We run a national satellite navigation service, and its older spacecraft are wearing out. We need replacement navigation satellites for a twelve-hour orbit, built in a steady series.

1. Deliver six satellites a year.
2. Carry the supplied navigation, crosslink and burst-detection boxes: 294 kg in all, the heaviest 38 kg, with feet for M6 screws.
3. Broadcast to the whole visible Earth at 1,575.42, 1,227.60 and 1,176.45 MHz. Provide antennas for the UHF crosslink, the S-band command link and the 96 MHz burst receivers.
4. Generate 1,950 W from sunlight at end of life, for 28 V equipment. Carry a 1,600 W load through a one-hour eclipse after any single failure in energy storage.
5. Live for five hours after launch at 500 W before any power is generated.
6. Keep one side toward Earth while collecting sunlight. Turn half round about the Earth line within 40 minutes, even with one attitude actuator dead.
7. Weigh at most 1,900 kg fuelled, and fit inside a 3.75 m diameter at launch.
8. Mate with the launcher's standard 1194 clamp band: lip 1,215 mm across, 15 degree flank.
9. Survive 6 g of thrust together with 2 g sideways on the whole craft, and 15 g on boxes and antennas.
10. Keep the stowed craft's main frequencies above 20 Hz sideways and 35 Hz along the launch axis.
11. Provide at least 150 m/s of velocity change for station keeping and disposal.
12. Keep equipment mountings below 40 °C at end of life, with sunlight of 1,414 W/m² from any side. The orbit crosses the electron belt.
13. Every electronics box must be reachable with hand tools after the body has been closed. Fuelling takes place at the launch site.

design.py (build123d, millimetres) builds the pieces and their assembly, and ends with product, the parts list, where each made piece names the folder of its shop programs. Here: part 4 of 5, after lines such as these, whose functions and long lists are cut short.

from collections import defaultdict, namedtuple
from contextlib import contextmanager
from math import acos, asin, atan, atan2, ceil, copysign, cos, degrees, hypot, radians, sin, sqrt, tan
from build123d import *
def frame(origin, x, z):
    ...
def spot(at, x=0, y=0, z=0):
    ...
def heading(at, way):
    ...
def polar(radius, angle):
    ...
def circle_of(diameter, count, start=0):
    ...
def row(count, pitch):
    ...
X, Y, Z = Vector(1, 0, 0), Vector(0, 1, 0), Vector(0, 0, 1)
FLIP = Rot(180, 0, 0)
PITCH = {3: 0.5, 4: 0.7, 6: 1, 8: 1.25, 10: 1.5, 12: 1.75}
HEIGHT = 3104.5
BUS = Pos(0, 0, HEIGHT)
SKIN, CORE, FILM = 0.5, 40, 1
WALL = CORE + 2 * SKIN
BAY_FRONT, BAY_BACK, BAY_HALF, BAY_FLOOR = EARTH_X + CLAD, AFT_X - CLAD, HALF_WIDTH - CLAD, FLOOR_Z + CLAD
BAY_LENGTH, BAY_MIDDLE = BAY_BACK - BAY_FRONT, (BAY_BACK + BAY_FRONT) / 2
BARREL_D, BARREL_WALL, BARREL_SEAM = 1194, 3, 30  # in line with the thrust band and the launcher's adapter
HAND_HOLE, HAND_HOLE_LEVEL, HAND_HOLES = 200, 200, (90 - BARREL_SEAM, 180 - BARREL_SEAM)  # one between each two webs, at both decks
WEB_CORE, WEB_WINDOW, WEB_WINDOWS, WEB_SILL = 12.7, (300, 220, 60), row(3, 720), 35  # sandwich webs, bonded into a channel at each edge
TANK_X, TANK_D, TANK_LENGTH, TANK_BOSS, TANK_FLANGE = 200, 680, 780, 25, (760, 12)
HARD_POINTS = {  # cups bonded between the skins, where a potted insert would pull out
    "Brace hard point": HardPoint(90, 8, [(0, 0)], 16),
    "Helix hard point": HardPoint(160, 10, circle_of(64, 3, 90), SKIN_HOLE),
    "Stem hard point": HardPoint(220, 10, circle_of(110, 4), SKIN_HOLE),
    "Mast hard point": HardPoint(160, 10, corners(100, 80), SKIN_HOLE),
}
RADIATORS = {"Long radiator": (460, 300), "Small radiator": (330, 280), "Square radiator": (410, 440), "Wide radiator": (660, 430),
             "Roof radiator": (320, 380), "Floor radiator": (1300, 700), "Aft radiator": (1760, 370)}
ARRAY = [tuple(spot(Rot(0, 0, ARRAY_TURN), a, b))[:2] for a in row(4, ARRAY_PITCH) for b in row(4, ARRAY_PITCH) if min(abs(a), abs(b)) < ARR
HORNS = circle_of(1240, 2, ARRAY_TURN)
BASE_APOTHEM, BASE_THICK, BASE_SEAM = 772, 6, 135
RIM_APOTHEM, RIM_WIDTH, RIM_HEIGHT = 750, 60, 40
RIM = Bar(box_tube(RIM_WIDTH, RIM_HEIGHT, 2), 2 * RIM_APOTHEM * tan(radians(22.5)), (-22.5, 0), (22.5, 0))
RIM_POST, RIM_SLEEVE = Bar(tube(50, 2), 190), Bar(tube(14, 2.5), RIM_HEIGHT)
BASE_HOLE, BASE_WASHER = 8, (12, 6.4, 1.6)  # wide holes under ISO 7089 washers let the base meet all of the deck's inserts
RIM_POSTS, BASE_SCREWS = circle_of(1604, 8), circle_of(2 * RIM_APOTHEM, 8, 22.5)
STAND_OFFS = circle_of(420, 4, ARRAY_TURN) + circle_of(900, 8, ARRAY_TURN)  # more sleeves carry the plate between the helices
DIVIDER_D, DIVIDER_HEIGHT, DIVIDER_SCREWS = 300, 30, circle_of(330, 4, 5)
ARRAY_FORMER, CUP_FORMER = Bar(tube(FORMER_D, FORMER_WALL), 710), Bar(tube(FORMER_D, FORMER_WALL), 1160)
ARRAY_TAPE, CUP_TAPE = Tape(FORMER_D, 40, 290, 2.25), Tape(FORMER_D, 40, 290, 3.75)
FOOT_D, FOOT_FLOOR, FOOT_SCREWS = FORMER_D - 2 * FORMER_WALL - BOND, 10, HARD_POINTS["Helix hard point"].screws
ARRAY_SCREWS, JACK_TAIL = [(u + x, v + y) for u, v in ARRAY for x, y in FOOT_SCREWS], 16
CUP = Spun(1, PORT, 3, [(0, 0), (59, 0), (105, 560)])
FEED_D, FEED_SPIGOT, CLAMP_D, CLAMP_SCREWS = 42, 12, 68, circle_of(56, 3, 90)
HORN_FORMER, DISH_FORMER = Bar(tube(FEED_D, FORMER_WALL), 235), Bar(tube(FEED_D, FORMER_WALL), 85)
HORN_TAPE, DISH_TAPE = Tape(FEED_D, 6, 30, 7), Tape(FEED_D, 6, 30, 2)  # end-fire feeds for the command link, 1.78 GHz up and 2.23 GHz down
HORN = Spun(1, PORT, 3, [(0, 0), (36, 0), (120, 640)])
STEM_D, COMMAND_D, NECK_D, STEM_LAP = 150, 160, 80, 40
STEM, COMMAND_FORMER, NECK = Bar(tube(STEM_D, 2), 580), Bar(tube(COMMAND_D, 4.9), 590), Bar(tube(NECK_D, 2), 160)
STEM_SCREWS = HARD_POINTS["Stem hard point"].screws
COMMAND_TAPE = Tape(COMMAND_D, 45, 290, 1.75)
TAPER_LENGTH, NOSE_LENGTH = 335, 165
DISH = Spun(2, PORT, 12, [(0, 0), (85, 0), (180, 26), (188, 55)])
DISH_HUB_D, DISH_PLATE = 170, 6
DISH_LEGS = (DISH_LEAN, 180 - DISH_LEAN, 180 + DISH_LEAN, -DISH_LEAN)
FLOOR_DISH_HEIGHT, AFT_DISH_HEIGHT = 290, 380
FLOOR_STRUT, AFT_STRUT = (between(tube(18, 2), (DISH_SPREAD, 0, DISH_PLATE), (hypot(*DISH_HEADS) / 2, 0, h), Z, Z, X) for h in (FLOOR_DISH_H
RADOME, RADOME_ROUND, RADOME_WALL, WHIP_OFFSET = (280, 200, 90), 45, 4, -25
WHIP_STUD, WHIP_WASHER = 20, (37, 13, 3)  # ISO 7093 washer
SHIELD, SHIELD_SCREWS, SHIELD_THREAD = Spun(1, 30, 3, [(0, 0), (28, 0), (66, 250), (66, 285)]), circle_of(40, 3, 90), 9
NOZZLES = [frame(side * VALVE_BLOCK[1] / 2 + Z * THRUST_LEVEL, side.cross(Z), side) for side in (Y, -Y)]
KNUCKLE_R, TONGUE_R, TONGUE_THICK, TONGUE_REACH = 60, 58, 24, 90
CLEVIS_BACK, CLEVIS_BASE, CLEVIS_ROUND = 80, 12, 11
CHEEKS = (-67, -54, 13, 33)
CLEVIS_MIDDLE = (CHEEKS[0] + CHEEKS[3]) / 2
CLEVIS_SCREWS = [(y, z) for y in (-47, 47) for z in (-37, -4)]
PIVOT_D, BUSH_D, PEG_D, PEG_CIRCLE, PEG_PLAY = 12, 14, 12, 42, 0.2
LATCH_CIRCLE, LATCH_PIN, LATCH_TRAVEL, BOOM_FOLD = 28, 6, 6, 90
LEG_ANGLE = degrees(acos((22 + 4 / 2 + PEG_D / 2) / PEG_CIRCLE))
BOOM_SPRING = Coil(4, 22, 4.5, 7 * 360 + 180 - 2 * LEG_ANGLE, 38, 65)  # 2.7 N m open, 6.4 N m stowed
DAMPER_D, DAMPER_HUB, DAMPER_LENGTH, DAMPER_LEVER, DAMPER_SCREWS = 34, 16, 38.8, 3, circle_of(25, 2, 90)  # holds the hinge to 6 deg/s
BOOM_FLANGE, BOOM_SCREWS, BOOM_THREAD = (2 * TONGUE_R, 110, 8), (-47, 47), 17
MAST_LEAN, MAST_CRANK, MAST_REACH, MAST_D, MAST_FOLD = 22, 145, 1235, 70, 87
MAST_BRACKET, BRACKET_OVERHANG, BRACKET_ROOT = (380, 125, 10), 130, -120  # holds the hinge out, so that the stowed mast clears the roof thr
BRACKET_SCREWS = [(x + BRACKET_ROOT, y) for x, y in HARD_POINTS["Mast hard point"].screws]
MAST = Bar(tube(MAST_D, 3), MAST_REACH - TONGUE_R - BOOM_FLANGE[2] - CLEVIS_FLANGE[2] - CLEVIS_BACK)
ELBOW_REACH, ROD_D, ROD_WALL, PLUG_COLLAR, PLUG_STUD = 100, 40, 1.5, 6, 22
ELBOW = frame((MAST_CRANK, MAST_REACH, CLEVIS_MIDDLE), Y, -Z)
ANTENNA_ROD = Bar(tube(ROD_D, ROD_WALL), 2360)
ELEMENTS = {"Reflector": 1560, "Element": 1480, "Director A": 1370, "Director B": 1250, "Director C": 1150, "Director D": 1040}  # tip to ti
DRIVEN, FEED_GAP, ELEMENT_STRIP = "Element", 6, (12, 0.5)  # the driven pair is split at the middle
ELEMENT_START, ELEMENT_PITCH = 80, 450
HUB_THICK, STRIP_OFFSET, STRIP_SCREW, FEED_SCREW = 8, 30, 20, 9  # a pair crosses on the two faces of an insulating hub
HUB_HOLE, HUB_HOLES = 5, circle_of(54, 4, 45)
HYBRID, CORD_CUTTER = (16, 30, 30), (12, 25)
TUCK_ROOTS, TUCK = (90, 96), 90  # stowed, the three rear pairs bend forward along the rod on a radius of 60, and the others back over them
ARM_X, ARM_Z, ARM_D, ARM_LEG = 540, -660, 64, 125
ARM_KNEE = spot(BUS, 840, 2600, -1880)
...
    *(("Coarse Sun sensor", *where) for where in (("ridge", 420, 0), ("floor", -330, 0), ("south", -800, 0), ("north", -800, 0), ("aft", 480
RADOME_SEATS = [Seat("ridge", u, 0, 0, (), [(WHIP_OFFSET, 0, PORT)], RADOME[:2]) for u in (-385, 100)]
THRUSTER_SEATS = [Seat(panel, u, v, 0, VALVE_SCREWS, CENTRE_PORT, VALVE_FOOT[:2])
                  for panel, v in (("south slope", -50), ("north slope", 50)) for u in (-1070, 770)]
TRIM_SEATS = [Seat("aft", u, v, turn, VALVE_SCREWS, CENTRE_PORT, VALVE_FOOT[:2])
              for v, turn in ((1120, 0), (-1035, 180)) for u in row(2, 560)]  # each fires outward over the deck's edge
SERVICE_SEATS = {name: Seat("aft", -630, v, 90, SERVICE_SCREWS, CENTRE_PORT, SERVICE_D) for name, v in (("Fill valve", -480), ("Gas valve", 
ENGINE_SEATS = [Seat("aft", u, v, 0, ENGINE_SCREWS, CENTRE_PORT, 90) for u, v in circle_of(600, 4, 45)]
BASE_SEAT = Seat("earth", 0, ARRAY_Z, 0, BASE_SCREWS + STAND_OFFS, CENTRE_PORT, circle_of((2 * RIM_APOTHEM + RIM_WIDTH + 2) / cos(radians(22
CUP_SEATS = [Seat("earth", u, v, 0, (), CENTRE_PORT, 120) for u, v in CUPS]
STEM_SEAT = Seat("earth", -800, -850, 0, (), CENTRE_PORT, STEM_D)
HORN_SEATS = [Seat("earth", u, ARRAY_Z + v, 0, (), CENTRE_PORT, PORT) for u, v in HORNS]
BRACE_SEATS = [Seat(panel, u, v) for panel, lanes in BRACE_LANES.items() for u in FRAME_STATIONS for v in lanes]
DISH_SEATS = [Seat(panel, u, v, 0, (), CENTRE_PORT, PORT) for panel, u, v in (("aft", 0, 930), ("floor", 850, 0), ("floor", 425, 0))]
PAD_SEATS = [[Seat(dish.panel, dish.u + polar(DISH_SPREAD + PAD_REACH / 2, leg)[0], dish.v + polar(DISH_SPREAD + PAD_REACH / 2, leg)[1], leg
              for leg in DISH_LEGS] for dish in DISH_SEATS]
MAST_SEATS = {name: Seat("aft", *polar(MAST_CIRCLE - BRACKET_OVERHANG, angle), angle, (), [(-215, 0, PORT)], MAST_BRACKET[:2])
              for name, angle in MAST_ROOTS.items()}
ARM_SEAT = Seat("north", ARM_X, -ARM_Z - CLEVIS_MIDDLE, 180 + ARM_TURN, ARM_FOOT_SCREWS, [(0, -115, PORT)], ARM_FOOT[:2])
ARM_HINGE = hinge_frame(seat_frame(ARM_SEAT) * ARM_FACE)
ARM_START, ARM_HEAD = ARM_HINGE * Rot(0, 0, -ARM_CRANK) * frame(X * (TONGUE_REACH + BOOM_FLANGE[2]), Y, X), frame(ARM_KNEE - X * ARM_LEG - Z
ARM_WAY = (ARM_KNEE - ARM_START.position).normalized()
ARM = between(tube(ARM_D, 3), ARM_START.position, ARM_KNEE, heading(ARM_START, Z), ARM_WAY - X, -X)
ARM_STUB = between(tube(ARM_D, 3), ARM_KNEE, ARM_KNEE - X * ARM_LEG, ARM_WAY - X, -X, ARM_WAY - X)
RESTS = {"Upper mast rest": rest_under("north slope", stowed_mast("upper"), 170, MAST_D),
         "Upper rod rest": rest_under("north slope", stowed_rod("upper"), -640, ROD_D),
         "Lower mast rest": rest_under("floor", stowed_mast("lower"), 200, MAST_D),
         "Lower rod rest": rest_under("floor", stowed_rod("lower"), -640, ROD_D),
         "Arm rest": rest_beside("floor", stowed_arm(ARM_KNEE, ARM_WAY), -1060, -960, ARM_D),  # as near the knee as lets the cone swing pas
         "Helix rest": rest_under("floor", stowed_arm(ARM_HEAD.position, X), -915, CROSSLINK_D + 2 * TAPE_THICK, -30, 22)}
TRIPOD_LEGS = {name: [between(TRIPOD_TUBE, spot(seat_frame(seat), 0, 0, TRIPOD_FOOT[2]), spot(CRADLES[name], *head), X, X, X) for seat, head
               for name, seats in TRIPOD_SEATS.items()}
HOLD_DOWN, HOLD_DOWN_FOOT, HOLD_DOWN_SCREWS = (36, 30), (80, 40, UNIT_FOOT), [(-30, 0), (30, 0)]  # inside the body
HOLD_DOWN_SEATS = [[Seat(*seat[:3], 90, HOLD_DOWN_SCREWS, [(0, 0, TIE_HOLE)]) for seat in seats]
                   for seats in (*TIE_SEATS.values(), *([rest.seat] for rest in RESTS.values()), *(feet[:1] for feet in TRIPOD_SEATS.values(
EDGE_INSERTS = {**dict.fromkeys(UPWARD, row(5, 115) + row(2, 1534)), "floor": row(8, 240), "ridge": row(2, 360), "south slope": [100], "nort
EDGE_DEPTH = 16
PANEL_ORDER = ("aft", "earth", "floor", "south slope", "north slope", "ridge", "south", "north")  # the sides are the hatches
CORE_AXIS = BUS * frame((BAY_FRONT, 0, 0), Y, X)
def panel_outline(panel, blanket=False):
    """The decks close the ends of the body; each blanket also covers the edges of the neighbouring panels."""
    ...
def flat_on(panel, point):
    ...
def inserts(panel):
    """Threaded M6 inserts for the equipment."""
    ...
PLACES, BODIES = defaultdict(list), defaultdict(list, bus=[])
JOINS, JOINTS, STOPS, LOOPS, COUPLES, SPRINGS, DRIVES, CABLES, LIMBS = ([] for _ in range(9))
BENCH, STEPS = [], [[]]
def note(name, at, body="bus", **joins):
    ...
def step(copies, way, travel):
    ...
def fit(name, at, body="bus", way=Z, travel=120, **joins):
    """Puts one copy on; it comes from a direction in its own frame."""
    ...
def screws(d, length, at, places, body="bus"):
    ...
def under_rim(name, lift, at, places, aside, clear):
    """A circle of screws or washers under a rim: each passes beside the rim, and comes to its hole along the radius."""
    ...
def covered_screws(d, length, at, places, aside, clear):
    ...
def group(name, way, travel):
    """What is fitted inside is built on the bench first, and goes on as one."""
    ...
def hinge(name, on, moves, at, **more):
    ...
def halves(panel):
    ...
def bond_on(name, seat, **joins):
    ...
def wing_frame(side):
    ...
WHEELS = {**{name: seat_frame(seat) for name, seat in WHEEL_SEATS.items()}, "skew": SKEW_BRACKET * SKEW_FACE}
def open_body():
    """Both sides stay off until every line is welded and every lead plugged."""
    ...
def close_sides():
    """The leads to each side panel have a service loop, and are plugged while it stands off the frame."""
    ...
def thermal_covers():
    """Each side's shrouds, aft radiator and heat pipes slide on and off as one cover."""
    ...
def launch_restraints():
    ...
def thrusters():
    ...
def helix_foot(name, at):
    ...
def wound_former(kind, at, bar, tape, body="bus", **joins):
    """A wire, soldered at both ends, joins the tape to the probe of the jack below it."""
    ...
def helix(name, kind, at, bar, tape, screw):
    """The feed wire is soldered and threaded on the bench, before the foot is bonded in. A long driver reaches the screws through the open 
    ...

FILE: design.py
def helix_feed(name, kind, at, bar, tape):
    with group(name, heading(at, Z), 700):
        wound_former(kind, at * Pos(0, 0, FOOT_FLOOR), bar, tape, glue=helix_foot("Clamp disc", at))
    screws(6, 20, at * Pos(0, 0, FOOT_FLOOR), CLAMP_SCREWS)


def rim(name, at, **joins):
    bars = []
    for k in range(8):
        side = at * Rot(0, 0, 22.5 + 45 * k) * frame((RIM_APOTHEM, RIM.length / 2, RIM_HEIGHT / 2), X, -Y)
        posts = [joins["posts"][k], joins["posts"][(k + 1) % 8]] if joins else []
        bars.append(fit(name, side, way=Y, weld=bars[-1:] + bars[:1] * (k == 7) + posts))
    return bars


GROUND_PLANE = seat_frame(BASE_SEAT) * Pos(0, 0, RIM_HEIGHT + BASE_THICK)


def earth_antennas():
    """The array is built, wired from its open back and tuned on the bench; it goes on with three leads through the deck."""
    at, back = seat_frame(BASE_SEAT), GROUND_PLANE * Pos(0, 0, -BASE_THICK) * FLIP
    with group("antenna base", -X, 500):
        foot = rim("Foot rim", at)
        for bar, place in zip(foot, BASE_SCREWS):
            fit("Rim sleeve", at * Pos(*place), weld=bar)
        plates = [fit("Base plate A", at * Pos(0, 0, RIM_HEIGHT), weld=foot[3:7])]
        plates.append(fit("Base plate B", at * Pos(0, 0, RIM_HEIGHT), weld=[*foot[:3], foot[7], plates[0]]))
        for place in STAND_OFFS:
            fit("Rim sleeve", at * Pos(*place), way=-Z, weld=plates[spot(Rot(0, 0, -BASE_SEAM), *place).Y < 0])
        posts = [fit("Rim post", GROUND_PLANE * Pos(*p), weld=plates[not 3 <= k < 7]) for k, p in enumerate(RIM_POSTS)]
        rim("Top rim", GROUND_PLANE * Pos(0, 0, RIM_POST.length), posts=posts)
        fit("Feed divider", back)
        screws(6, 12, back * Pos(0, 0, UNIT_FOOT), DIVIDER_SCREWS)
        for n, place in enumerate(HORNS):
            floor = GROUND_PLANE * Pos(*place, HORN.thickness)
            fit("Horn", floor, travel=400)
            helix_feed(f"horn feed {n + 1}", "Horn", floor, HORN_FORMER, HORN_TAPE)
        for n, place in enumerate(ARRAY):
            helix(f"array helix {n + 1}", "Array", GROUND_PLANE * Pos(*place), ARRAY_FORMER, ARRAY_TAPE, 16)
    heads, way_in = GROUND_PLANE * Pos(0, 0, BASE_WASHER[2]), (80, 300)
    under_rim("Base washer", 20, GROUND_PLANE, BASE_SCREWS, *way_in)
    covered_screws(6, 60, heads, BASE_SCREWS, *way_in)
    step([note("Base washer", GROUND_PLANE * Pos(*place)) for place in STAND_OFFS], heading(GROUND_PLANE, Z), 20)
    screws(6, 60, heads, STAND_OFFS)
    for n, seat in enumerate(CUP_SEATS):
        at = seat_frame(seat) * Pos(0, 0, CUP.thickness)
        fit("Cup", at, travel=1000)
        helix(f"cupped helix {n + 1}", "Cup", at, CUP_FORMER, CUP_TAPE, 25)
    foot = seat_frame(STEM_SEAT)
    at = foot * Pos(0, 0, STEM.length - STEM_LAP)
    with group("command antenna", -X, 1500):
        below = wound_former("Command", at, COMMAND_FORMER, COMMAND_TAPE, glue=fit("Stem", foot, glue=helix_foot("Stem foot", foot)))
    screws(6, 25, foot * Pos(0, 0, FOOT_FLOOR), STEM_SCREWS)
    for name, rise in (("Command taper", COMMAND_FORMER.length), ("Neck", TAPER_LENGTH), ("Command nose", NECK.length)):
        at = at * Pos(0, 0, rise)
        below = fit(name, at, glue=below)


def dish_height(seat):
    return AFT_DISH_HEIGHT if seat.panel == "aft" else FLOOR_DISH_HEIGHT

def small_antennas():
    for n, (seat, pads) in enumerate(zip(DISH_SEATS, PAD_SEATS)):
        at, strut = seat_frame(seat), AFT_STRUT if seat.panel == "aft" else FLOOR_STRUT
        with group(f"dish stand {n + 1}", heading(at, Z), 300):
            hub = fit("Dish hub", at * Pos(0, 0, dish_height(seat)))
            for leg, pad in zip(DISH_LEGS, pads):
                fit("Dish pad", seat_frame(pad), way=-Z, weld=fit(f"{seat.panel.title()} strut", at * Rot(0, 0, leg) * strut.place, way=-Z, weld=hub))
        for pad in pads:
            screws(6, 20, seat_frame(pad) * Pos(0, 0, DISH_PLATE), pad.inserts)
        floor = at * Pos(0, 0, dish_height(seat) + DISH_PLATE + DISH.thickness)
        fit("Dish", floor)
        helix_feed(f"dish feed {n + 1}", "Dish", floor, DISH_FORMER, DISH_TAPE)
    for n, seat in enumerate(RADOME_SEATS):
        with group(f"radome {n + 1}", Z, 200):
            bond_on("Radome", seat)
            crown = seat_frame(seat) * Pos(WHIP_OFFSET, 0, RADOME[2])
            fit("Whip", crown)
            fit("Whip washer", crown * Pos(0, 0, -RADOME_WALL) * FLIP, travel=20)
            fit("Nut M12", crown * Pos(0, 0, -RADOME_WALL - WHIP_WASHER[2]) * FLIP)


def boom_hinge(name, at, fixed, moving, tongue_name, fold=BOOM_FOLD, **more):
    """A spring opens it against the damper, and the latch pin drops into the tongue at the end."""
    latch = f"{name} latch"
    clevis = fit("Clevis", at, fixed, X)
    screws(6, 20, at * frame((CLEVIS_BASE - CLEVIS_BACK, 0, 0), Y, X), CLEVIS_SCREWS, fixed)
    with group(f"{name} tongue", heading(at, X), 200):
        blade = fit(tongue_name, at, moving)
        fit("Bush", at * Pos(0, 0, TONGUE_THICK / 2), moving, press=blade)
        fit("Dowel 12x36", at * Pos(PEG_CIRCLE, 0, TONGUE_THICK / 2) * FLIP, moving, press=blade)
        damper = at * Pos(0, 0, CHEEKS[1])
        step([note("Boom damper case", damper, fixed), note("Boom damper rotor", damper * Pos(0, 0, DAMPER_LENGTH + 0.1), moving)], heading(at, -Z), 60)
        coil = damper * Pos(0, 0, 4) * Rot(0, 0, 180 + LEG_ANGLE)
        spring = fit("Boom spring", coil, fixed, -Z)
    screws(4, 20, at * Pos(0, 0, CHEEKS[0]) * FLIP, DAMPER_SCREWS, fixed)
    fit("Dowel 12x100", at * Pos(0, 0, CHEEKS[0]), fixed, -Z, 105, press=clevis)
    stop = fit("Dowel 12x100", at * Pos(-PEG_CIRCLE, 0, CHEEKS[0]), fixed, -Z, 105, press=clevis)
    seat = at * Pos(0, -LATCH_CIRCLE, CHEEKS[3])
    _, pin = step([note("Latch body", seat, fixed), note("Latch pin", seat, latch)], heading(at, Z), 40)
    JOINTS.append({"name": latch, "type": "slide", "on": fixed, "moves": latch, "at": seat.position, "axis": heading(at, Z), "range": [0, LATCH_TRAVEL]})
    hinge(name, fixed, moving, at, range=[0, fold], holds_by=[pin, blade], **{**more, "after": {**more.get("after", {}), latch: LATCH_TRAVEL}})
    STOPS.extend({"joint": name, "at": angle, "between": [blade, stop]} for angle in (0, fold))
    hook_spring(spring, coil, BOOM_SPRING, fixed, moving)


def hook_spring(copy, at, coil, fixed, moving):
    SPRINGS.append({"copy": copy, "from": [fixed, spot(at, coil.radius, -coil.leg)],
                    "to": [moving, spot(at * Rot(0, 0, coil.angle), coil.radius, coil.leg, coil.pitch * coil.angle / 360)]})


def shut(name, fold=BOOM_FOLD):
    return {f"{name} latch": LATCH_TRAVEL, name: fold}


def tucks(name, stations=range(len(ELEMENTS))):
    return {f"{name} element {k + 1}{arm}": TUCK for k in stations for arm in "abcd"}


def rod_frame(name):
    return mast_root(name) * ELBOW * frame((0, -ELBOW_REACH - PLUG_COLLAR, 0), X, -Y)


def hub_frame(name, station):
    """Every other hub is turned half round, so that folded arms pass their neighbours."""
    return rod_frame(name) * Pos(0, 0, ELEMENT_START + station * ELEMENT_PITCH) * Rot(0, 0, 180 * station - 45)


def crossed_pair(name, station, kind, rod):
    aerial, hub, rear = f"{name} antenna", hub_frame(name, station), station < len(ELEMENTS) / 2
    root, toward, limbs = TUCK_ROOTS[not rear], heading(hub, Z if rear else -Z), iter(tucks(name, [station]))
    with group(f"{name} pair {station + 1}", heading(hub, Z), ANTENNA_ROD.length):
        boss = fit("Element hub", hub, aerial, glue=rod)
        for face in (hub * Pos(0, STRIP_OFFSET, HUB_THICK), hub * frame((STRIP_OFFSET, 0, 0), Y, -Z)):
            if kind == DRIVEN:
                arms = [(fit(kind, at, aerial), at, 1) for at in (face, face * Rot(0, 0, 180))]
                screws(3, 8, face * Pos(0, 0, ELEMENT_STRIP[1]), [(x, 0) for x in row(2, 2 * FEED_SCREW)], aerial)
            else:
                strip = fit(kind, face, aerial)
                arms = [(strip, face, side) for side in (1, -1)]
            screws(3, 8, face * Pos(0, 0, ELEMENT_STRIP[1]), [(x, 0) for x in row(2, 2 * STRIP_SCREW)], aerial)
            for strip, at, side in arms:
                low, high = sorted((side * root, side * ELEMENTS[kind]))
                LIMBS.append({"name": next(limbs), "of": strip, "box": [[low, -ELEMENT_STRIP[0], -1], [high, ELEMENT_STRIP[0], 1]],
                              "at": spot(at, side * root, 0, ELEMENT_STRIP[1] / 2), "axis": heading(at, X * side).cross(toward), "range": [0, TUCK]})
        if kind == DRIVEN:
            fit("Feed hybrid", hub * Rot(0, 0, 225) * Pos(STRIP_OFFSET, 0) * FLIP, aerial, glue=boss)
        if station == 0:
            fit("Cord cutter", hub * Pos(*HUB_HOLES[1]) * FLIP, aerial, glue=boss)


def mast(name):
    root, pole, aerial = mast_root(name), f"{name} mast", f"{name} antenna"
    fit("Mast bracket", seat_frame(MAST_SEATS[name]))
    screws(6, 20, seat_frame(MAST_SEATS[name]) * Pos(0, 0, MAST_BRACKET[2]), BRACKET_SCREWS)
    boom_hinge(f"{name} root", root, "bus", pole, "Mast tongue", MAST_FOLD, after=tucks(name) | shut(f"{name} elbow", MAST_FOLD))
    foot = root * frame((MAST_CRANK, TONGUE_R + BOOM_FLANGE[2], 0), X, Y)
    with group(pole, heading(foot, Z), 200):
        flange = fit("Boom flange", foot * Pos(0, 0, -BOOM_FLANGE[2]), pole)
        fit("Clevis flange", foot * Pos(0, 0, MAST.length), pole, weld=fit("Mast", foot, pole, weld=flange))
    screws(8, 20, foot, [(x, 0) for x in BOOM_SCREWS], pole)
    boom_hinge(f"{name} elbow", root * ELBOW, pole, aerial, "Elbow tongue", MAST_FOLD)
    rod = fit("Antenna rod", rod_frame(name), aerial, glue=fit("Rod plug", rod_frame(name) * Pos(0, 0, -PLUG_COLLAR), aerial))
    for station, kind in enumerate(ELEMENTS):
        crossed_pair(name, station, kind, rod)


def helix_arm():
    foot, head, arm = ARM_START, ARM_HEAD, "helix arm"
    fit("Arm foot", seat_frame(ARM_SEAT))
    screws(6, 20, seat_frame(ARM_SEAT) * Pos(0, 0, ARM_FOOT[2]), ARM_FOOT_SCREWS)
    boom_hinge("arm", ARM_HINGE, "bus", arm, "Arm tongue", ARM_FOLD)
    with group("arm", heading(foot, Z), 200):
        flange = fit("Boom flange", foot * Pos(0, 0, -BOOM_FLANGE[2]), arm)
        fit("Cone plate", head, arm, weld=fit("Arm stub", ARM_STUB.place, arm, weld=fit("Arm", ARM.place, arm, weld=flange)))
    screws(8, 20, foot, [(x, 0) for x in BOOM_SCREWS], arm)
    floor = head * Pos(0, 0, CONE_PLATE[1] + CONE.thickness)
    fit("Feed jack", head * Pos(0, 0, CONE_PLATE[1]), arm)
    fit("Cone", floor, arm)
    screws(6, 8, floor, CONE_SCREWS, arm)
    start, ring = floor * Pos(0, 0, DOME_HEIGHT), floor * Pos(0, 0, DOME_FLOOR + DOME_RING[2])
    root = fit("Crosslink dome", start * FLIP, arm, -Z, 600)
    fit("Dome ring", floor * Pos(0, 0, DOME_FLOOR), arm, travel=600)
    step([note("Disc spring", ring * Pos(*place), arm) for place in DOME_SCREWS], heading(ring, Z), 20)
    screws(6, 25, ring * Pos(0, 0, DISC_SPRING[3]), DOME_SCREWS, arm)
    with group("crosslink helix", heading(floor, Z), 600):
        former = wound_former("Crosslink", start, CROSSLINK_FORMER, CROSSLINK_TAPE, arm, glue=root)
    fit("Crosslink cap", start * Pos(0, 0, CROSSLINK_FORMER.length), arm, glue=former)


KNUCKLE_SIDES = (-1, 1, -1)  # front, back, front: the wing folds like a concertina


def leaf_frame(wing, fold, u, toward):
    return wing * frame((PANEL_PLANE, u, FIRST_FOLD + fold * PANEL_PITCH), Z * toward, Y * toward * KNUCKLE_SIDES[fold])


def hinge_leaves(wing, fold, toward, body, edge):
    leaves = []
    for u in HINGES:
        at = leaf_frame(wing, fold, u, toward)
        leaves.append(fit("Hinge leaf", at, body, -X, 60, glue=edge))
        if u:
            step([note("Rivet", at * frame((RIVET_LINE, LEAF_HALF, z), X, Y), body) for z in RIVETS], heading(at, Y), 60)
    return leaves


def damp_and_latch(name, wing, fold, parent, panel):
    """The middle hinge is screwed on, into two dampers; its latch lies on the other face. A fold ends at 11 deg/s and so leads the root, which ends at 3."""
    inner, outer = (leaf_frame(wing, fold, 0, toward) for toward in (-1, 1))
    back, places = frame((0, -LEAF_HALF, 0), X, -Y), [(RIVET_LINE, y) for y in RIVETS]
    for z in RIVETS:
        step([note("Fold damper case", inner * Pos(0, 0, -z), parent), note("Fold damper rotor", outer * Pos(0, 0, z), panel)], heading(outer, Y), 60)
    screws(4, 30, outer * back, places, panel)
    face = outer * back
    latch = fit("Fold latch", face, parent, travel=30)
    screws(4, 30, inner * back * Pos(0, 0, FOLD_LATCH[2]), places, parent)
    LIMBS.append({"name": name, "of": latch, "box": [[LATCH_ROOT, -FOLD_LATCH[1], -1], [*FOLD_LATCH[:2], 1]],
                  "at": spot(face, LATCH_ROOT, 0, FOLD_LATCH[2]), "axis": heading(face, -Y), "range": [0, LATCH_LIFT]})


def fold_latches(side):
    return {f"{side} fold {k + 1} latch": LATCH_LIFT for k in range(3)}


def solar_panel(at, body, up):
    """Up is the way that points from the wall when the wing is stowed. Cells lie on the front alone; the painted back sheds their heat."""
    core = fit("Panel core", at, body)
    rails = [fit("Panel rail", at * Pos(0, s * (PANEL_WIDTH - PANEL_CORE) / 2, -PANEL_LENGTH / 2), body, Y * s, glue=core) for s in (1, -1)]
    spars = [fit("Panel spar", at * frame((0, -PANEL_SPAR.length / 2, s * (PANEL_LENGTH - PANEL_CORE) / 2), X, Y), body, -Y * s, glue=[core, *rails]) for s in (1, -1)]
    skins = [fit("Panel skin", at * frame(face * PANEL_CORE / 2, Y * s, face), body, glue=[core, rail]) for face in (X, -X) for s, rail in zip((1, -1), rails)]
    fit("Cell strings", at * frame(-X * PANEL_HALF, Y, -X), body, glue=skins[2:])
    step([note("Tie spool", at * frame((0, y, z), Y, up), body, glue=core) for z, y in TIES], heading(at, up), 60)
    return rails, spars


def edge_rods(side, wing, panels, rails):
    """Along each edge three rods, pinned end to end and to the middle of each panel, keep the two outer folds in step."""
    for edge, s in enumerate((1, -1)):
        rods = [f"{side} rod {'ab'[edge]}{k + 1}" for k in range(3)]
        pin = lambda x, lane, z: wing * frame((PANEL_PLANE + x, s * (PANEL_WIDTH / 2 + lane * (ROD_WASHER + ROD_SIDE)), FIRST_FOLD + z * PANEL_PITCH), X, Y * s)
        knees, bars = {0: pin(-KINK, 1, 1), 2: pin(KINK, 1, 2)}, {}
        for k, name, reach in ((0, "Inner rod", ROD_TAIL), (2, "Outer rod", ROD_HALF), (1, "Middle rod", ROD_HALF)):
            middle, pivot = k == 1, pin(0, 0, k + 0.5)
            fit("Rod spacer" if middle else "Rod washer", pivot, panels[k])
            for end in knees if middle else ():
                fit("Rod washer", knees[end], rods[end])
            lane = s * (ROD_LANE + middle * (ROD_WASHER + ROD_SIDE))
            at = wing * Pos(PANEL_PLANE, lane, FIRST_FOLD + (k + 0.5) * PANEL_PITCH) * Rot(0, ROD_ANGLE if middle else -ROD_ANGLE, 0)
            bars[k] = fit(name, at * Pos(0, 0, -reach - ROD_END), rods[k], Y * s)
            fit("Long rod pin" if middle else "Rod pin", pivot, panels[k], press=rails[k][edge])
            hinge(rods[k], panels[k], rods[k], pivot)
        for end, knee in knees.items():
            fit("Rod pin", knee, rods[end], press=bars[end])
            LOOPS.append({"between": [rods[end], rods[1]], "at": knee.position, "axis": heading(knee, Z)})


def stow_angle(side):
    return UPWARD[side] * WING_TILT


def solar_wing(side):
    wing, shaft, yoke = wing_frame(side), f"{side} shaft", f"{side} yoke"
    level, out = (lambda z: wing * Pos(0, 0, z)), heading(wing, Z)
    fit("Drive plate", level(PLATE_LEVEL), shaft)
    screws(8, 20, level(PLATE_LEVEL + DRIVE_PLATE[2] - PLATE_SINK[1]), PLATE_SCREWS, shaft)
    with group(f"{side} stub", out, 200):
        foot = fit("Stub foot", level(STUB_LEVEL - STUB_FOOT[2]), shaft)
        stub = fit("Stub", level(STUB_LEVEL), shaft, weld=foot)
        fit("Clevis flange", level(STUB_LEVEL + STUB.length) * Pos(0, CLEVIS_MIDDLE), shaft, weld=stub)
        fit("Foot liner", level(STUB_LEVEL - STUB_FOOT[2]), shaft, -Z, 20, glue=foot)
    screws(8, 20, level(STUB_LEVEL), STUB_SCREWS, shaft)
    fit("Grommet", level(STUB_LEVEL) * frame((0, BOOM_SIDE / 2, STUB_PORT), X, Y), shaft, travel=20, glue=stub)
    after = {**(shut("arm", ARM_FOLD) if side == ARM_SEAT.panel else {}), f"{side} wing": stow_angle(side)}
    boom_hinge(f"{side} root", wing * frame((0, 0, ROOT_AXIS), Z, Y), shaft, yoke, "Boom tongue", after=after)
    with group(yoke, out, 200):
        boom = fit("Boom", level(BOOM_LEVEL), yoke, weld=fit("Boom flange", level(BOOM_LEVEL - BOOM_FLANGE[2]), yoke))
        struts = [fit("Yoke strut", wing * bar.place, yoke, weld=boom) for bar in YOKE_STRUTS]
        root_bar = fit("Root bar", wing * frame((0, PANEL_WIDTH / 2, FIRST_FOLD), X, -Y), yoke, Y, weld=struts)
        for bar in OUTRIGGERS:
            fit("Outrigger", wing * bar.place, yoke, weld=boom)
        inner_leaves = hinge_leaves(wing, 0, -1, yoke, root_bar)
    screws(8, 20, level(BOOM_LEVEL), [(x, 0) for x in BOOM_SCREWS], yoke)
    panels, rails, after = [f"{side} panel {k + 1}" for k in range(3)], [], {**after, **shut(f"{side} root"), **fold_latches(side)}
    for k, (parent, panel) in enumerate(zip([yoke, *panels], panels)):
        with group(panel, out, 200):
            edges, spars = solar_panel(wing * Pos(PANEL_PLANE, 0, FIRST_FOLD + (k + 0.5) * PANEL_PITCH), panel, -X * KNUCKLE_SIDES[k])
            rails.append(edges)
            outer_leaves = hinge_leaves(wing, k, 1, panel, spars[1])
            next_leaves = hinge_leaves(wing, k + 1, -1, panel, spars[0]) if k < 2 else None
        damp_and_latch(f"{side} fold {k + 1} latch", wing, k, parent, panel)
        for u in sorted(HINGES, key=abs):
            axis = leaf_frame(wing, k, u, 1) * Pos(0, LEAF_AXIS)
            coil = axis * Pos(0, 0, -50) * Rot(0, 0, 270 + LEG_DIP)
            hook_spring(fit("Panel spring", coil, parent, -X), coil, PANEL_SPRING, parent, panel)
            fit("Hinge pin", axis * Pos(0, 0, -LEAF_LENGTH / 2), parent, Z if u * KNUCKLE_SIDES[k] > 0 else -Z, LEAF_LENGTH + 5)
            fit("Set screw", leaf_frame(wing, k, u, -1) * frame((0, LEAF_AXIS + LUG_R, sum(LUGS[2]) / 2), X, Y), parent, travel=30)
        fold = f"{side} fold {k + 1}"
        hinge(fold, parent, panel, leaf_frame(wing, k, 0, 1) * Pos(0, LEAF_AXIS), range=[0, 180], after=after)
        STOPS.extend({"joint": fold, "at": angle, "between": [inner_leaves[1], outer_leaves[1]]} for angle in (0, 180))
        inner_leaves, after = next_leaves, {**after, f"{side} fold 1": 180}
    edge_rods(side, wing, panels, rails)


def satellite():
    open_body()
    thrusters()
    earth_antennas()
    small_antennas()
    for name in MAST_SEATS:
        mast(name)
    close_sides()
    thermal_covers()
    launch_restraints()
    helix_arm()
    for side in UPWARD:
        solar_wing(side)
    harness()
    STEPS[-1].append({"put": [note("Hydrazine", PLACES["Tank"][0])], "in_place": "poured"})  # through the fill valve, at the launch site


def copies(name, piece):
    return [place * piece for place in PLACES[name]]


# ---------------------------------------------------------------- harness and propellant lines

MAIN_LEAD, UNIT_LEAD, WING_LEAD = (14, "white plastic"), (8, "white plastic"), (8, "dark grey plastic")
SIGNAL_LEAD, MOTOR_LEAD, COAX, PIPE = (5, "grey plastic"), (3.5, "red plastic"), (4, "grey plastic"), (6.35, "titanium")
FEED_WIRE, BUS_LEAD, ARRAY_LEAD = (1.5, "copper"), (20, "white plastic"), (17, "white plastic")
WING_CORE, CELL_LEAD, CORD = (3.5, "dark grey plastic"), (3.5, "grey plastic"), (1.5, "white plastic")
EARTH_CORE, EARTH_STRAP, STRAP_LANES, LEAD_HANDS = (1.5, "grey plastic"), (2, "silver"), (775, 845), (1, 1, -1)
BEND_RADII, LANE_EDGE, LANE_PITCH, LOOM_RADIUS, LOOM_PITCH, LOOM_LAYERS = 3.6, 185, 18, BARREL_D / 2 + 75, 10, 11
LEAD_OUT, BRACE_ROOM, WING_BUNDLE = {"earth": 50, "aft": 140}, 3, circle_of(9.4, 3)[::-1]


def on(body, at, *points):
    return [(body, spot(at, *point)) for point in points]


def cable(kind, way):
    """Lays a cable along (body, point) stations, and rounds its corners."""
    d, finish = kind
    through = [[*way[0], (way[1][1] - way[0][1]).normalized()]]
    for (_, before), (body, corner), (_, after) in zip(way, way[1:], way[2:]):
        a, b = (corner - before).normalized(), (after - corner).normalized()
        cut = BEND_RADII * d * tan(radians(a.get_angle(b) / 2))
        through += [[body, corner - a * cut, a], [body, corner + b * cut, b]] if cut > 0.1 else [[body, corner, a]]
    through.append([*way[-1], (way[-1][1] - way[-2][1]).normalized()])
    CABLES.append({"d": d, "finish": finish, "through": through})


def plug(name, copy=1, socket=0, shift=0):
    """The way out of one of a unit's sockets; the middle one takes supply and data bus."""
    x, y = socket * SOCKET_PITCH + shift, UNITS[name].width / 2 + SOCKET_REACH
    return on("bus", PLACES[name][copy - 1], (x, y, SOCKET_LEVEL), (x, y + 45, SOCKET_LEVEL))


def plugs(name, socket, count):
    return [plug(name, 1, socket, shift) for shift in row(count, min(5.5, 26 / count))]


def power_plug(name, copy, socket, reach):
    x, y = POWER_SOCKETS[name][socket], UNITS[name].width / 2 + SOCKET_REACH
    return on("bus", PLACES[name][copy - 1], (x, y, POWER_LEVEL), (x, y + reach, POWER_LEVEL))


def lid_port(name, copy, x, y):
    return on("bus", PLACES[name][copy - 1], (x, y, UNITS[name].height), (x, y, UNITS[name].height + 90))


def inward(seat, start=0):
    """From a fitting on the outside, through its port in the panel."""
    x, y, _ = seat.holes[0]
    return on("bus", seat_frame(seat), (x, y, start), (x, y, -WALL - LEAD_OUT.get(seat.panel, 100)))


def hand_hole(deck, angle, shift=0):
    """The way out of the thrust tube."""
    level = HAND_HOLE_LEVEL if deck == "earth" else BAY_LENGTH - HAND_HOLE_LEVEL
    return on("bus", CORE_AXIS * Rot(0, 0, angle), *((BARREL_D / 2 + r, shift, level) for r in (-90, 70)))


def loom_angle(point):
    """Where round the thrust tube a lead from this point runs along it, clear of the braces."""
    angle, *braces = (degrees(atan2(p.Z - HEIGHT, p.Y)) for p in (point, *(seat_frame(seat).position for seat in BRACE_SEATS)))
    return next((ray + copysign(BRACE_ROOM, angle - ray) for ray in braces if abs(angle - ray) < BRACE_ROOM), angle)


def loom(kind, first, last):
    """Joins two ends by way of the loom round the thrust tube, which passes the webs in their windows. Its stand-offs and ties are left out."""
    radius = LOOM_RADIUS + LOOM_PITCH * (len(CABLES) % LOOM_LAYERS)
    a, b = first[-1][1], last[-1][1]
    start, end = loom_angle(a), loom_angle(b)
    turn = (end - start + 180) % 360 - 180
    station = min((min(max(a.X, BAY_MIDDLE + x - 100), BAY_MIDDLE + x + 100) for x in WEB_WINDOWS), key=lambda x: abs(x - a.X))
    chords = int(abs(turn) // 25) + 1
    stops = [(a.X, start), *((station, start + turn * k / chords) for k in range(chords + 1)), (b.X, end)]
    way = list(first)
    for point in (spot(BUS, x, *polar(radius, angle)) for x, angle in stops):
        if min((point - way[-1][1]).length, (point - last[-1][1]).length) > 12 * kind[0]:
            way.append(("bus", point))
    way += reversed(last)
    sharp = lambda k: (way[k][1] - way[k - 1][1]).get_angle(way[k + 1][1] - way[k][1]) > 125
    while hairpins := [k for k in range(len(first), len(way) - len(last)) if sharp(k)]:
        del way[hairpins[0]]
    cable(kind, way)


def jumper(kind, panel, first, last, rise):
    """Joins two units on one panel, above the lanes in its aisle."""
    lift = heading(PANELS[panel], -Z) * rise
    cable(kind, [*first, ("bus", first[-1][1] + lift), ("bus", last[-1][1] + lift), *reversed(last)])


def power_harness():
    racked, lanes = defaultdict(int), defaultdict(list)
    for panel in PANEL_ORDER:
        for name, seat in UNIT_SEATS:
            racked[name] += seat.panel == panel
            if seat.panel == panel and panel in RACKS and name != "Battery":
                hub, way = panel if panel in FUSE_SEATS else "ridge", plug(name, racked[name])
                u, v = flat_on(hub, way[0][1])
                lanes[hub, 1 if v > 0 else -1].append((u, way[:1] if hub == panel else way, BUS_LEAD if name == "Power regulator" else UNIT_LEAD))
    for (hub, side), leads in lanes.items():
        for k, (u, way, kind) in enumerate(sorted(leads, key=lambda lead: -lead[0])):
            v = side * (LANE_EDGE - k * LANE_PITCH)
            cable(kind, way + on("bus", PANELS[hub], (u, v, -SOCKET_LEVEL), (FUSE_U - UNITS["Fuse unit"].length / 2 - SOCKET_REACH, v, -SOCKET_LEVEL)))
    for copy, shift in enumerate(row(2, 12), 1):
        jumper(SIGNAL_LEAD, "floor", plug("Battery", copy), plug("Power regulator", 1, 1, shift), 60 + 15 * copy)
    for copy, lane in ((1, 100), (2, 130)):  # the second battery stands across the aisle
        reach = lane if copy == 1 else 2 * (AISLE - SOCKET_REACH) - lane
        cable(BUS_LEAD, power_plug("Battery", copy, 0, reach) + power_plug("Power regulator", 1, -copy, lane)[::-1])
    for copy, y in enumerate(row(3, 60), 2):
        loom(MAIN_LEAD, lid_port("Fuse unit", 1, y * 0.8, y), lid_port("Fuse unit", copy, y * 0.8, 0))
    loom(SIGNAL_LEAD, lid_port("Fuse unit", 2, 0, 150), lid_port("Valve panel", 1, -150, 60))
    loom(UNIT_LEAD, lid_port("Fuse unit", 1, 0, 150), inward(dict(SENSOR_SEATS)["Umbilical box"]))

def panel_lead(side, last):
    """Each panel has its own lead, twin and earth, from the slip ring. At every fold it lies along the axis, and only twists."""
    wing, (x, y), bodies = wing_frame(side), WING_BUNDLE[last], [f"{side} yoke", *(f"{side} panel {k + 1}" for k in range(3))]
    bundle, hand = wing * Pos(x, y, -y), LEAD_HANDS[last]
    port, beside, front, bar = STUB_LEVEL + STUB_PORT, CHEEKS[3] + 42, YOKE_OFFSET - BAR_SIDE / 2 - 8.7, FIRST_FOLD - 62
    way = on(f"{side} shaft", bundle, (0, 0, MOTOR_BACK - POT_LENGTH - ROTOR_SOCKET + y), (0, 0, port), (0, beside, port), (0, beside, ROOT_AXIS - 70))
    way += on(bodies[0], bundle, (0, beside, ROOT_AXIS + 70), (front, beside, BOOM_LEVEL + 50), (front, beside, STRUT_LEVEL + 25),
              (front, STRUT_SPREAD - 50, FIRST_FOLD - BAR_FAR - 32), (front, STRUT_SPREAD - 50, bar), (front, hand * THROUGH_LANE - 2 * y, bar))
    for k, knuckle in enumerate(KNUCKLE_SIDES[:last + 1]):
        fold, body, middle = wing * Pos(PANEL_PLANE, 0, FIRST_FOLD + k * PANEL_PITCH), bodies[k + 1], PANEL_PITCH / 2
        axis, face, aside = knuckle * LEAF_AXIS, knuckle * (PANEL_HALF + CELL[2] + WING_LEAD[0] / 2), 0 if k else -y
        lane, turn = hand * (PAD_LANE if k == last else THROUGH_LANE), hand * TWIST_LANE + aside
        gap = middle + row(CELL_COUNT[1] - 1, CELL_PITCH[1])[k != last]
        way += on(bodies[k], fold, (axis, hand * THROUGH_LANE + aside, aside)) + on(body, fold, (axis, turn, aside), (face, turn, gap), (face, lane, gap))
        if k < last:
            way += on(body, fold, (face, lane, middle - 20), (-face, lane, middle + 20), (-face, lane, PANEL_PITCH - 70))
    pads, arch = fold * Pos(0, lane, middle), PANEL_HALF + BEND_RADII * WING_CORE[0]
    cable(WING_LEAD, way + on(body, pads, (face, 0, -3 * PAD_LEVEL)))
    for z, core in zip(row(2, 2 * PAD_LEVEL), row(2, WING_CORE[0])):  # each core ends on its pad; from the back it arches into the hole under it
        onto = [(face, core, z - PAD), (-PANEL_HALF - CELL[2], 0, z)]
        under = [(face, core, PAD / 2 - 3 * PAD_LEVEL), (arch, 4 * core, -2 * PAD_LEVEL), (arch, 0, z), (-PANEL_HALF, 0, z)]
        cable(WING_CORE, on(body, pads, (face, core, -3 * PAD_LEVEL), *(onto if knuckle < 0 else under)))


def wing_harness(side, inlet):
    main, spare = CASE_SEATS[side]
    drive, case = PANELS[side] * Pos(WING_X, 0), seat_frame(main)
    slip_back, edge, level = MOTOR_BACK - POT_LENGTH - SLIP_LENGTH, PLUG_LINE, CARD_LEVEL + CARD[2] + 3
    loom(ARRAY_LEAD, on("bus", drive, (0, 0, slip_back), (0, 0, slip_back - 90)), power_plug("Power regulator", 1, inlet, 170))
    cable(SIGNAL_LEAD, on("bus", case, (CARD_PLUGS[2], edge, level), (CARD_PLUGS[2], main.v - UNITS["Fuse unit"].width / 2, level)))
    for kind, x, lane, r, z in ((MOTOR_LEAD, CARD_PLUGS[0], 262, 30, LEAD_LEVEL), (SIGNAL_LEAD, CARD_PLUGS[1], 250, 33, MOTOR_BACK - POT_LENGTH / 2)):
        cable(kind, on("bus", case, (x, edge, level), (x, main.v - lane, level)) + on("bus", drive, (lane - 100, lane, -level), (lane - 100, 0, -level), (lane - 100, 0, z), (r, 0, z)))
        cable(kind, on("bus", seat_frame(spare), (x, edge, level)) + on("bus", drive, (100 - lane, x, -level), (100 - lane, 0, z), (-r, 0, z)))
    socket = FUSE_U - UNITS["Fuse unit"].length / 2 - SOCKET_REACH
    cable(SIGNAL_LEAD, on("bus", seat_frame(spare), (CARD_PLUGS[2], edge, level), (CARD_PLUGS[2], 100, level))
          + on("bus", PANELS[side], (spare.u + 200, 105, -SOCKET_LEVEL), (socket, 105, -SOCKET_LEVEL)))
    for k in range(3):
        panel_lead(side, k)


def control_harness():
    for end, at in zip(plugs("Wheel driver", 1, 4), WHEELS.values()):
        loom(MOTOR_LEAD, end, on("bus", at, (STATOR_D / 2 - 2.5, 0, WHEEL_LEAD), (160, 0, WHEEL_LEAD), (160, 0, 140)))
    leads = lambda *names: [inward(seat) for name, seat in SENSOR_SEATS if name in names]
    for kind, unit, socket, ends in (
            (SIGNAL_LEAD, "Computer", 1, leads("Earth sensor", "Sun sensor", "Arm switch")), (CELL_LEAD, "Computer", -1, leads("Coarse Sun sensor")),
            (SIGNAL_LEAD, "Burst processor", 1, leads("X-ray sensor", "Optical sensor", "Dosimeter")),
            (MOTOR_LEAD, "Firing unit", -1, [*(lid_port("Torque rod", copy, 25, 0) for copy in (1, 2, 3)), lid_port("Valve panel", 1, 150, 60), *map(lashing, MAST_SEATS)])):
        for first, last in zip(plugs(unit, socket, len(ends)), ends):
            loom(kind, first, last)
    for end, seats in zip(plugs("Firing unit", 1, len(HOLD_DOWN_SEATS)), HOLD_DOWN_SEATS):
        under_web = seats[0][:3] == RESTS["Arm rest"].seat[:3]
        rise = 45 if under_web else 330 if seats[0].panel == "floor" else 100
        loom(MOTOR_LEAD, end, on("bus", seat_frame(seats[0]), (0, 0, HOLD_DOWN[1]), (0, 0, rise)))
        centres = [spot(seat_frame(seat), 0, 0, 22) for seat in seats]
        for a, b in zip(centres, centres[1:]):
            rim_to_rim = (b - a).normalized() * HOLD_DOWN[0] / 2
            cable(MOTOR_LEAD, [("bus", a + rim_to_rim), ("bus", b - rim_to_rim)])


def mast_lead(name, first, aside):
    """From the foot of the rod past both hinges and into the body; leads lie so far aside of each other."""
    root, pole, aerial, low = mast_root(name) * Pos(aside, -aside), f"{name} mast", f"{name} antenna", CHEEKS[0] - 25
    along = -(MAST_D + COAX[0]) / 2 - 1
    way = first + on(aerial, root, (MAST_CRANK - ELBOW_REACH + 30, MAST_REACH, low), (MAST_CRANK, MAST_REACH, low))
    way += on(pole, root, (MAST_CRANK, MAST_REACH, low - 50), (MAST_CRANK, MAST_REACH - 40, low - 50),
              (MAST_CRANK, MAST_REACH - 160, along), (MAST_CRANK, 200, along), (45, 55, low))
    way += on("bus", root, (-45, -55, low), (-50, MAST_SEATS[name].holes[0][0] - BRACKET_OVERHANG, CLEVIS_MIDDLE))
    return way + [("bus", inward(MAST_SEATS[name])[1][1] + root.position - mast_root(name).position)]


def mast_feed(name):
    """The hybrid drives the four arms of the split pair a quarter wave apart."""
    aerial, hub, head = f"{name} antenna", hub_frame(name, list(ELEMENTS).index(DRIVEN)), ELEMENT_STRIP[1] + 3
    near, far = (tuple(spot(Rot(0, 0, 225), STRIP_OFFSET, y))[:2] for y in row(2, -HYBRID[1]))
    for x, rise in ((-FEED_SCREW, 10), (FEED_SCREW, 16)):
        hole = (HUB_HOLES[1][0] + x / 10, HUB_HOLES[1][1])
        cable(FEED_WIRE, on(aerial, hub, (*near, -rise), (STRIP_OFFSET, near[1], -rise), (STRIP_OFFSET, x, -rise), (STRIP_OFFSET, x, -head)))
        cable(FEED_WIRE, on(aerial, hub, (*far, -rise), (far[0] - 5, far[1] + 5, -rise), (*hole, -rise), (*hole, HUB_THICK + rise),
                            (x, STRIP_OFFSET, HUB_THICK + rise), (x, STRIP_OFFSET, HUB_THICK + head)))
    return mast_lead(name, on(aerial, hub, (*HUB_HOLES[2], -HYBRID[2]), (*HUB_HOLES[2], -ELEMENT_PITCH - 50)), -2)


def lashing(name):
    """Stowed, one cord is hitched round the folded arms in every bay. It is cut once the mast has latched, and stays threaded through the hubs."""
    aerial, hub = f"{name} antenna", hub_frame(name, 0) * Pos(*HUB_HOLES[1])
    cable(CORD, on(aerial, hub, (0, 0, -10), (0, 0, (len(ELEMENTS) - 1) * ELEMENT_PITCH + HUB_THICK)))
    return mast_lead(name, on(aerial, hub, (0, 0, -CORD_CUTTER[1]), (0, 0, -50)), 2)


def arm_feed():
    low, under = CLEVIS_MIDDLE + ARM_SEAT.holes[0][1], heading(ARM_HINGE, Z) * -50
    way = on("helix arm", ARM_HEAD, (0, 0, CONE_PLATE[1] - JACK_TAIL), (0, 0, -ARM_LEG)) + on("helix arm", Pos(under), ARM_KNEE, ARM_START.position + ARM_WAY * 150)
    return way + on("helix arm", ARM_HINGE, (45, -20, low)) + on("bus", ARM_HINGE, (-50, 0, low)) + inward(ARM_SEAT, 20)


def radio_harness():
    clocks = [plug("Rubidium clock", 1, 1), plug("Rubidium clock", 2, 1), plug("Caesium clock", 1, -1)]
    for k, (clock, end) in enumerate(zip(clocks, reversed(plugs("Synthesiser", -1, 3)))):
        jumper(COAX, "south", clock, end, 70 - 10 * k)
        loom(SIGNAL_LEAD, plug("Converter", k + 1, 1), plug("Transmitter", (k + 2) % 3 + 1, 1, 5))
        loom(COAX, plug("Transmitter", k + 1, -1), plugs("Combiner", 1, 3)[k])
        loom(COAX, plugs("Navigation data unit", 1, 3)[k], plug("Transmitter", k + 1, 1, -5))
    loom(COAX, plug("Synthesiser", 1, 1), plug("Navigation data unit", 1, -1))
    loom(COAX, plug("Combiner", 1, -1), inward(BASE_SEAT, RIM_HEIGHT - DIVIDER_HEIGHT) + hand_hole("earth", 0))
    jack, level = FOOT_FLOOR - JACK_TAIL, 5 - DIVIDER_HEIGHT - BASE_THICK
    for place in map(Vector, ARRAY):
        cable(COAX, on("bus", GROUND_PLANE, place.normalized() * DIVIDER_D / 2 + Z * level, place + Z * level, place + Z * jack))
    horns = [inward(seat, RIM_HEIGHT + BASE_THICK + HORN.thickness + jack) + hand_hole("earth", 0, -40) * (hypot(seat.u, seat.v) < BARREL_D / 2) for seat in HORN_SEATS]
    for unit, socket, ends in (("Crosslink radio", 1, [inward(seat, CUP.thickness + jack) + hand_hole("earth", 270, seat.u / 4) * (seat in CUP_SEATS[:2]) for seat in CUP_SEATS]),
                               ("Crosslink radio", -1, [arm_feed()]), ("Burst processor", -1, [*map(mast_feed, MAST_SEATS)]),
                               ("Command radio", -1, [inward(STEM_SEAT, jack), *(inward(seat, RADOME[2] - WHIP_STUD) for seat in RADOME_SEATS)]),
                               ("Command radio", 1, [inward(seat, dish_height(seat) + DISH_PLATE + DISH.thickness + jack) for seat in DISH_SEATS] + horns)):
        for first, last in zip(plugs(unit, socket, len(ends)), ends):
            loom(COAX, first, last)


def propellant_lines():
    gas, outlet = (TANK_X + x for x in row(2, TANK_LENGTH + 2 * TANK_BOSS))
    inside = sorted([on("bus", BUS, (outlet, 0, 0), (outlet + 100, 0, 0)), *map(inward, ENGINE_SEATS)], key=lambda way: -way[0][1].Z)
    for way, x in zip(inside, row(5, 12)):
        cable(PIPE, way + hand_hole("aft", 180, x) + lid_port("Valve panel", 1, x, -60)[::-1])
    heater = on("bus", BUS, (outlet - TANK_BOSS / 2, 0, -15), (outlet - TANK_BOSS / 2, 0, -100))
    cable(SIGNAL_LEAD, heater + hand_hole("aft", 180, 60) + lid_port("Valve panel", 1, 60, -60)[::-1])
    seats = sorted([*THRUSTER_SEATS, *TRIM_SEATS, SERVICE_SEATS["Fill valve"]], key=lambda seat: -seat_frame(seat).position.Z)
    for seat, x in zip(seats, row(len(seats), 28)):
        loom(PIPE, lid_port("Valve panel", 1, x, 60), inward(seat))
    loom(PIPE, on("bus", BUS, (gas, 0, 0), (gas - 100, 0, 0)) + hand_hole("earth", 180), inward(SERVICE_SEATS["Gas valve"]))


def wing_earthing(side):
    """Each lead's earth core ends on a bared spot of the skin, which the hinge rivets join to the other skins; a braid takes in the yoke. Lugs are left out."""
    wing, lift = wing_frame(side) * Pos(PANEL_PLANE, 0, FIRST_FOLD), PANEL_HALF + CELL[2] + WING_LEAD[0] - EARTH_CORE[0]
    for k, (knuckle, hand) in enumerate(zip(KNUCKLE_SIDES, LEAD_HANDS)):
        pads = wing * Pos(0, hand * PAD_LANE, (k + 0.5) * PANEL_PITCH)
        aside, end = (-WING_CORE[0] / 2, 0) if knuckle < 0 else (0, -PAD_LEVEL - PAD)
        cable(EARTH_CORE, on(f"{side} panel {k + 1}", pads, (knuckle * lift, 0, -3 * PAD_LEVEL), (knuckle * lift, aside, end - PAD), (knuckle * PANEL_HALF, aside, end)))
    (near, far), axis, face = STRAP_LANES, KNUCKLE_SIDES[0] * LEAF_AXIS, KNUCKLE_SIDES[0] * PANEL_HALF
    cable(EARTH_STRAP, on(f"{side} yoke", wing, (face, far, -RIVET_LINE), (axis, far, 0)) + on(f"{side} panel 1", wing, (axis, near, 0), (face, near, RIVET_LINE)))
    slip_back, screw = MOTOR_BACK - POT_LENGTH - SLIP_LENGTH, Vector(DRIVE_SCREWS[5])
    outlet, clear = screw.normalized() * 14, Z * (slip_back - 20)
    cable(EARTH_STRAP, on("bus", PANELS[side] * Pos(WING_X, 0), outlet + Z * slip_back, outlet + clear, screw + clear, screw + Z * (HOUSING_FLANGE - 6)))


def harness():
    power_harness()
    for inlet, side in enumerate(UPWARD):
        wing_harness(side, inlet)
    control_harness()
    radio_harness()
    propellant_lines()
    for side in UPWARD:
        wing_earthing(side)


# ---------------------------------------------------------------- bill of materials

AL_6061, AL_7075, AL_5052, AL_1050 = (f"aluminium {grade}" for grade in ("6061-T6", "7075-T6", "5052-H32", "1050-H14"))
WHITE, GREY, DARK, NAVY, BROWN, BARE = "white paint", "#8b8b8b paint", "#4a4b50 paint", "#0b2559 paint", "#3a2410 plastic", "aluminium"
GOLD = "#f3d67c paint"
MADE = [
    (AL_6061, BARE, ["Barrel", "Tank ring", "Tank rib", "End ring", "Thrust ring", "Floor web", "Eave web", "Floor post", "Eave post", "Ridge rail",
                     "Web channel", "Ring frame", "Floor brace", "Side brace", "Ridge brace", "Brace foot", *HARD_POINTS,
                     "Helix foot", "Stem foot", "Clamp disc", "Wheel base", "Card case", "Card lid", "Quill", "Dome ring"]),
    (AL_6061, BARE, [f"{panel.capitalize()} skin{half}" for panel in PANELS for half in halves(panel)]),
    (AL_6061, BARE, [f"{panel.capitalize()} splice" for panel in SEAMS]),
    (AL_6061, GOLD, ["Tie post", "Tie foot", "Rest foot", *RESTS, "Tripod foot", "Rod cradle", *(f"{name.title()} leg {leg}" for name in TRIPOD_LEGS for leg in "ABC")]),
    ("PET", "#f3d67c plastic", [f"{panel.capitalize()} blanket{half}" for panel in PANELS for half in halves(panel)]),
    (AL_6061, NAVY, [name for name in RADIATORS if name != "Aft radiator"] + ["Root bar"]),
    (AL_6061, WHITE, ["Aft radiator", "Roof patch", "Shroud lid", "Tip ring", "Arm", "Arm stub", "Arm foot", "Cone plate"]),
    (AL_5052, WHITE, ["Middle shroud", "Lower shroud", "North shroud", "South shroud"]),
    (AL_5052, BARE, ["Skew bracket"]),
    (AL_6061, GREY, ["Launch foot", "Thrust band", "Launch band", "Launch flange", "Foot rim", "Top rim", "Rim post", "Drive plate", "Stub foot", "Boom flange", "Clevis flange", "Rim sleeve",
                     "Mast bracket"]),
    (AL_6061, GREY, ["Stub", "Boom", "Yoke strut", "Mast", "Antenna rod"]),
    (AL_6061, DARK, ["Outrigger", "Inner rod", "Middle rod", "Outer rod"]),
    (AL_6061, DARK, ["Hub", "Hub cap", "Spoke", "Base plate A", "Base plate B", "Stem", "Dish hub", "Dish pad", "Floor strut", "Aft strut"]),
    (AL_6061, "#cfdcf7 paint", ["Panel rail", "Panel spar", "Panel skin"]),
    (AL_7075, GREY, ["Clevis", "Boom tongue", "Arm tongue", "Mast tongue", "Elbow tongue", "Rod plug"]),
    (AL_7075, NAVY, ["Hinge leaf"]),
    (AL_7075, BARE, ["Drive housing", "Gear ring", "Motor housing", "Rotor hub", "Deck sleeve", "Lip ring", "Tie spool", "Tie cap"]),
    (AL_1050, GREY, ["Cup", "Horn"]),
    (AL_1050, WHITE, ["Cone", "Plume shield"]),
    (AL_1050, DARK, ["Dish", "Wheel cover"]),
    ("phenolic laminate", BROWN, ["Array former", "Cup former", "Command former", "Crosslink former", "Horn former", "Dish former"]),
    ("phenolic laminate", "white plastic", ["Neck"]),
    ("phenolic laminate", "grey plastic", ["Element hub"]),
    ("PBT-GF30", BROWN, ["Helix tip"]),
    ("PA12", BROWN, ["Command taper", "Command nose", "Crosslink dome", "Crosslink cap"]),
    ("PA12", "white plastic", ["Radome"]),
    ("copper", WHITE, ["Array tape", "Cup tape", "Command tape", "Crosslink tape"]),
    ("copper", DARK, ["Horn tape", "Dish tape"]),
    ("PTFE", "white plastic", ["Rod spacer"]),
    ("stainless spring steel 301", "stainless steel", ["Boom spring", "Panel spring"]),
    ("stainless spring steel 301", WHITE, list(ELEMENTS)),
    ("stainless spring steel 301", NAVY, ["Fold latch"]),
    ("titanium grade 2", "titanium", ["Drive shaft"]),
    ("stainless steel 303", "stainless steel", ["Inner spacer", "Outer spacer", "Coupling", "Flywheel", "Spindle", "Wheel inner spacer",
                                                "Wheel outer spacer", "Rod pin", "Long rod pin", "Hinge pin"]),
    ("stainless steel 304", "stainless steel", ["Retainer"]),
    ("FR4", "green plastic", ["Driver card"]),
]
SCREW_SIZES = [(3, 8), (3, 16), (3, 20), (4, 10), (4, 20), (4, 30), (6, 8), (6, 12), (6, 16), (6, 20), (6, 25), (6, 60), (8, 20), (8, 25), (8, 65)]
DOWEL_SIZES = [(6, 20), (12, 36), (12, 100)]


def thread(male, d, start, end, pitch=None):
    return {"male": male, "d": d, "pitch": pitch or PITCH[d], "from": list(start), "to": list(end)}


def tapped(d, places, z0, z1):
    return [thread(False, d, (*p, z0), (*p, z1)) for p in places]


def bought(name, material, finish, grams, threads=()):
    return {"bought": name, "material": material, "finish": finish, "grams": grams, **({"threads": threads} if threads else {})}


def honeycomb(panel):
    """Core of 50 kg/m3 with its adhesive, edge fill and heat pipes; it comes with its inserts potted in."""
    edges = [thread(False, 6, (end, v, CORE / 2), (end + way * EDGE_DEPTH, v, CORE / 2))
             for v in EDGE_INSERTS.get(panel, ()) for end, way in ((BAY_FRONT, 1), (BAY_BACK, -1))]
    area = Polygon(*panel_outline(panel)).area / 1e6
    return bought(f"aluminium honeycomb core {CORE} mm with M6 inserts, cut for the {panel} panel", AL_5052, BARE, round((50 * CORE + 1300) * area, -2), tapped(6, inserts(panel), 0, CORE) + edges)


REDUCER = "strain wave reducer, hollow unit 20, 200 to 1, 40 N m, bore 21, output pilot 62"
STEPPER = "frameless hybrid stepper motor 70 x 10, bore 40, 1.5 deg, 0.4 N m, 28 V 14 W, main and spare windings"
WHEEL_MOTOR = "frameless brushless motor 70 x 10, bore 40, 0.2 N m at 6000 rpm, 28 V 150 W, Hall sensors"
MAIN = "angular contact ball bearing 7010, 50 x 80 x 16, 440C"
SPIN = "angular contact ball bearing 7002, 15 x 32 x 9, 440C, P4, shielded, with vacuum grease"
POTENTIOMETER = "hollow-shaft potentiometer 10 kohm, two isolated tracks with their own leads, endless, bore 20"
SLIP_RING = "slip ring capsule, 2 x 60 A and 8 signal tracks, for a 28 V bus, with three 4 mm2 rotor pairs, one 16 mm2 stator pair and earth leads"
LATCH = "index plunger M12x1.5, pin 6, travel 6, with pull button"
BOOM_DAMPER = "rotary viscous damper with lever, bore 12, 60 N m s/rad"
FOLD_DAMPER = "viscous damper hinge 16, bore 8, 5 N m s/rad"
MIRROR = "optical solar reflector (OSR) tiles 40 x 40 x 0.15, silvered cerium glass, solar absorptance 0.08 new and 0.2 at end of life, emittance 0.8"
OUTER_FINISH = {"X-ray sensor": "#f3d67c plastic", "Optical sensor": DARK, "Dosimeter": GREY, "Laser reflector": "#d98a10 paint", "Coarse Sun sensor": GOLD}
PIECES = {
    **{name: {"folder": name.lower().replace(" ", "_"), "material": material, "finish": finish} for material, finish, names in MADE for name in names},
    **{f"{panel.capitalize()} core": honeycomb(panel) for panel in PANELS},
    **{name: bought(u.sold_as, AL_6061, "nickel" if name == "Battery" else "black paint", u.kg * 1000) for name, u in UNITS.items()},
    **{name: bought(u.sold_as, AL_6061, OUTER_FINISH.get(name, WHITE), u.kg * 1000) for name, u in SENSORS.items()},
    "Optical sensor": bought("burst detector optical sensor with sunshade, 28 V 5 W", AL_6061, OUTER_FINISH["Optical sensor"], 4500),
    "Dosimeter": bought("charged particle dosimeter, 28 V 4 W", AL_6061, OUTER_FINISH["Dosimeter"], 4000),
    "Laser reflector": bought("laser retroreflector in its housing", AL_6061, OUTER_FINISH["Laser reflector"], 2000),
    **{f"{kind.title()} web core": bought(f"aluminium honeycomb core {WEB_CORE} mm, 50 kg/m3, cut for the {kind} web, with adhesive and edge fill", AL_5052, BARE, 2000)
       for kind in ("floor", "eave")},
    "Panel core": bought("aluminium honeycomb core 20 mm, 32 kg/m3, cut to size, potted round its holes and slots", AL_5052, BARE, 2050),
    "Cell strings": bought("silicon solar cell strings with cover glass, bus bars and blocking diodes, 8 x 81 cells, 330 W at end of life", "glass", "#4f6fd2 plastic", 2300),
    "Roof mirror tiles": bought(f"{MIRROR}, set for a roof radiator", "glass", "#0b2559 plastic", 60),
    "Floor mirror tiles": bought(f"{MIRROR}, set for the floor radiator", "glass", "#0b2559 plastic", 460),
    "Tank": bought("titanium diaphragm tank 200 l, 24 bar, with heater mats and thermostats, 28 V 20 W", "titanium", "titanium", 20000),
    "Hydrazine": bought("hydrazine, monopropellant grade, 144 l", "hydrazine", "clear", 145000),
    "Fill valve": bought("hydrazine fill and drain valve with sealing cap, 24 bar", "titanium", "titanium", 150),
    "Gas valve": bought("nitrogen fill and vent valve with sealing cap, 24 bar", "titanium", "titanium", 140),
    "Heat pipe": bought("grooved ammonia heat pipe 12 x 12, bent, 100 W", "aluminium 6063-T6", BARE, 220),
    "Feed divider": bought("L-band stripline power divider, 12 ways", AL_6061, "silver", 5000),
    "Feed jack": bought("coaxial bulkhead jack 50 ohm with feed probe, M10", "brass", "nickel", 18, [thread(True, 10, (0, 0, 0), (0, 0, -10))]),
    "Whip": bought("whip antenna with matching base, stud M12", AL_6061, DARK, 220, [thread(True, 12, (0, 0, 0), (0, 0, -WHIP_STUD))]),
    "Whip washer": bought("large washer 13 x 37 x 3", "stainless steel 304", "stainless steel", 22),
    "Thruster pair": bought("two hydrazine thrusters 4.4 N welded to their heated valve block, 28 V 9 W", "titanium", "#f3d67c plastic", 1040,
                            [thread(False, 3, spot(at, *p), spot(at, *p, -SHIELD_THREAD)) for at in NOZZLES for p in SHIELD_SCREWS]),
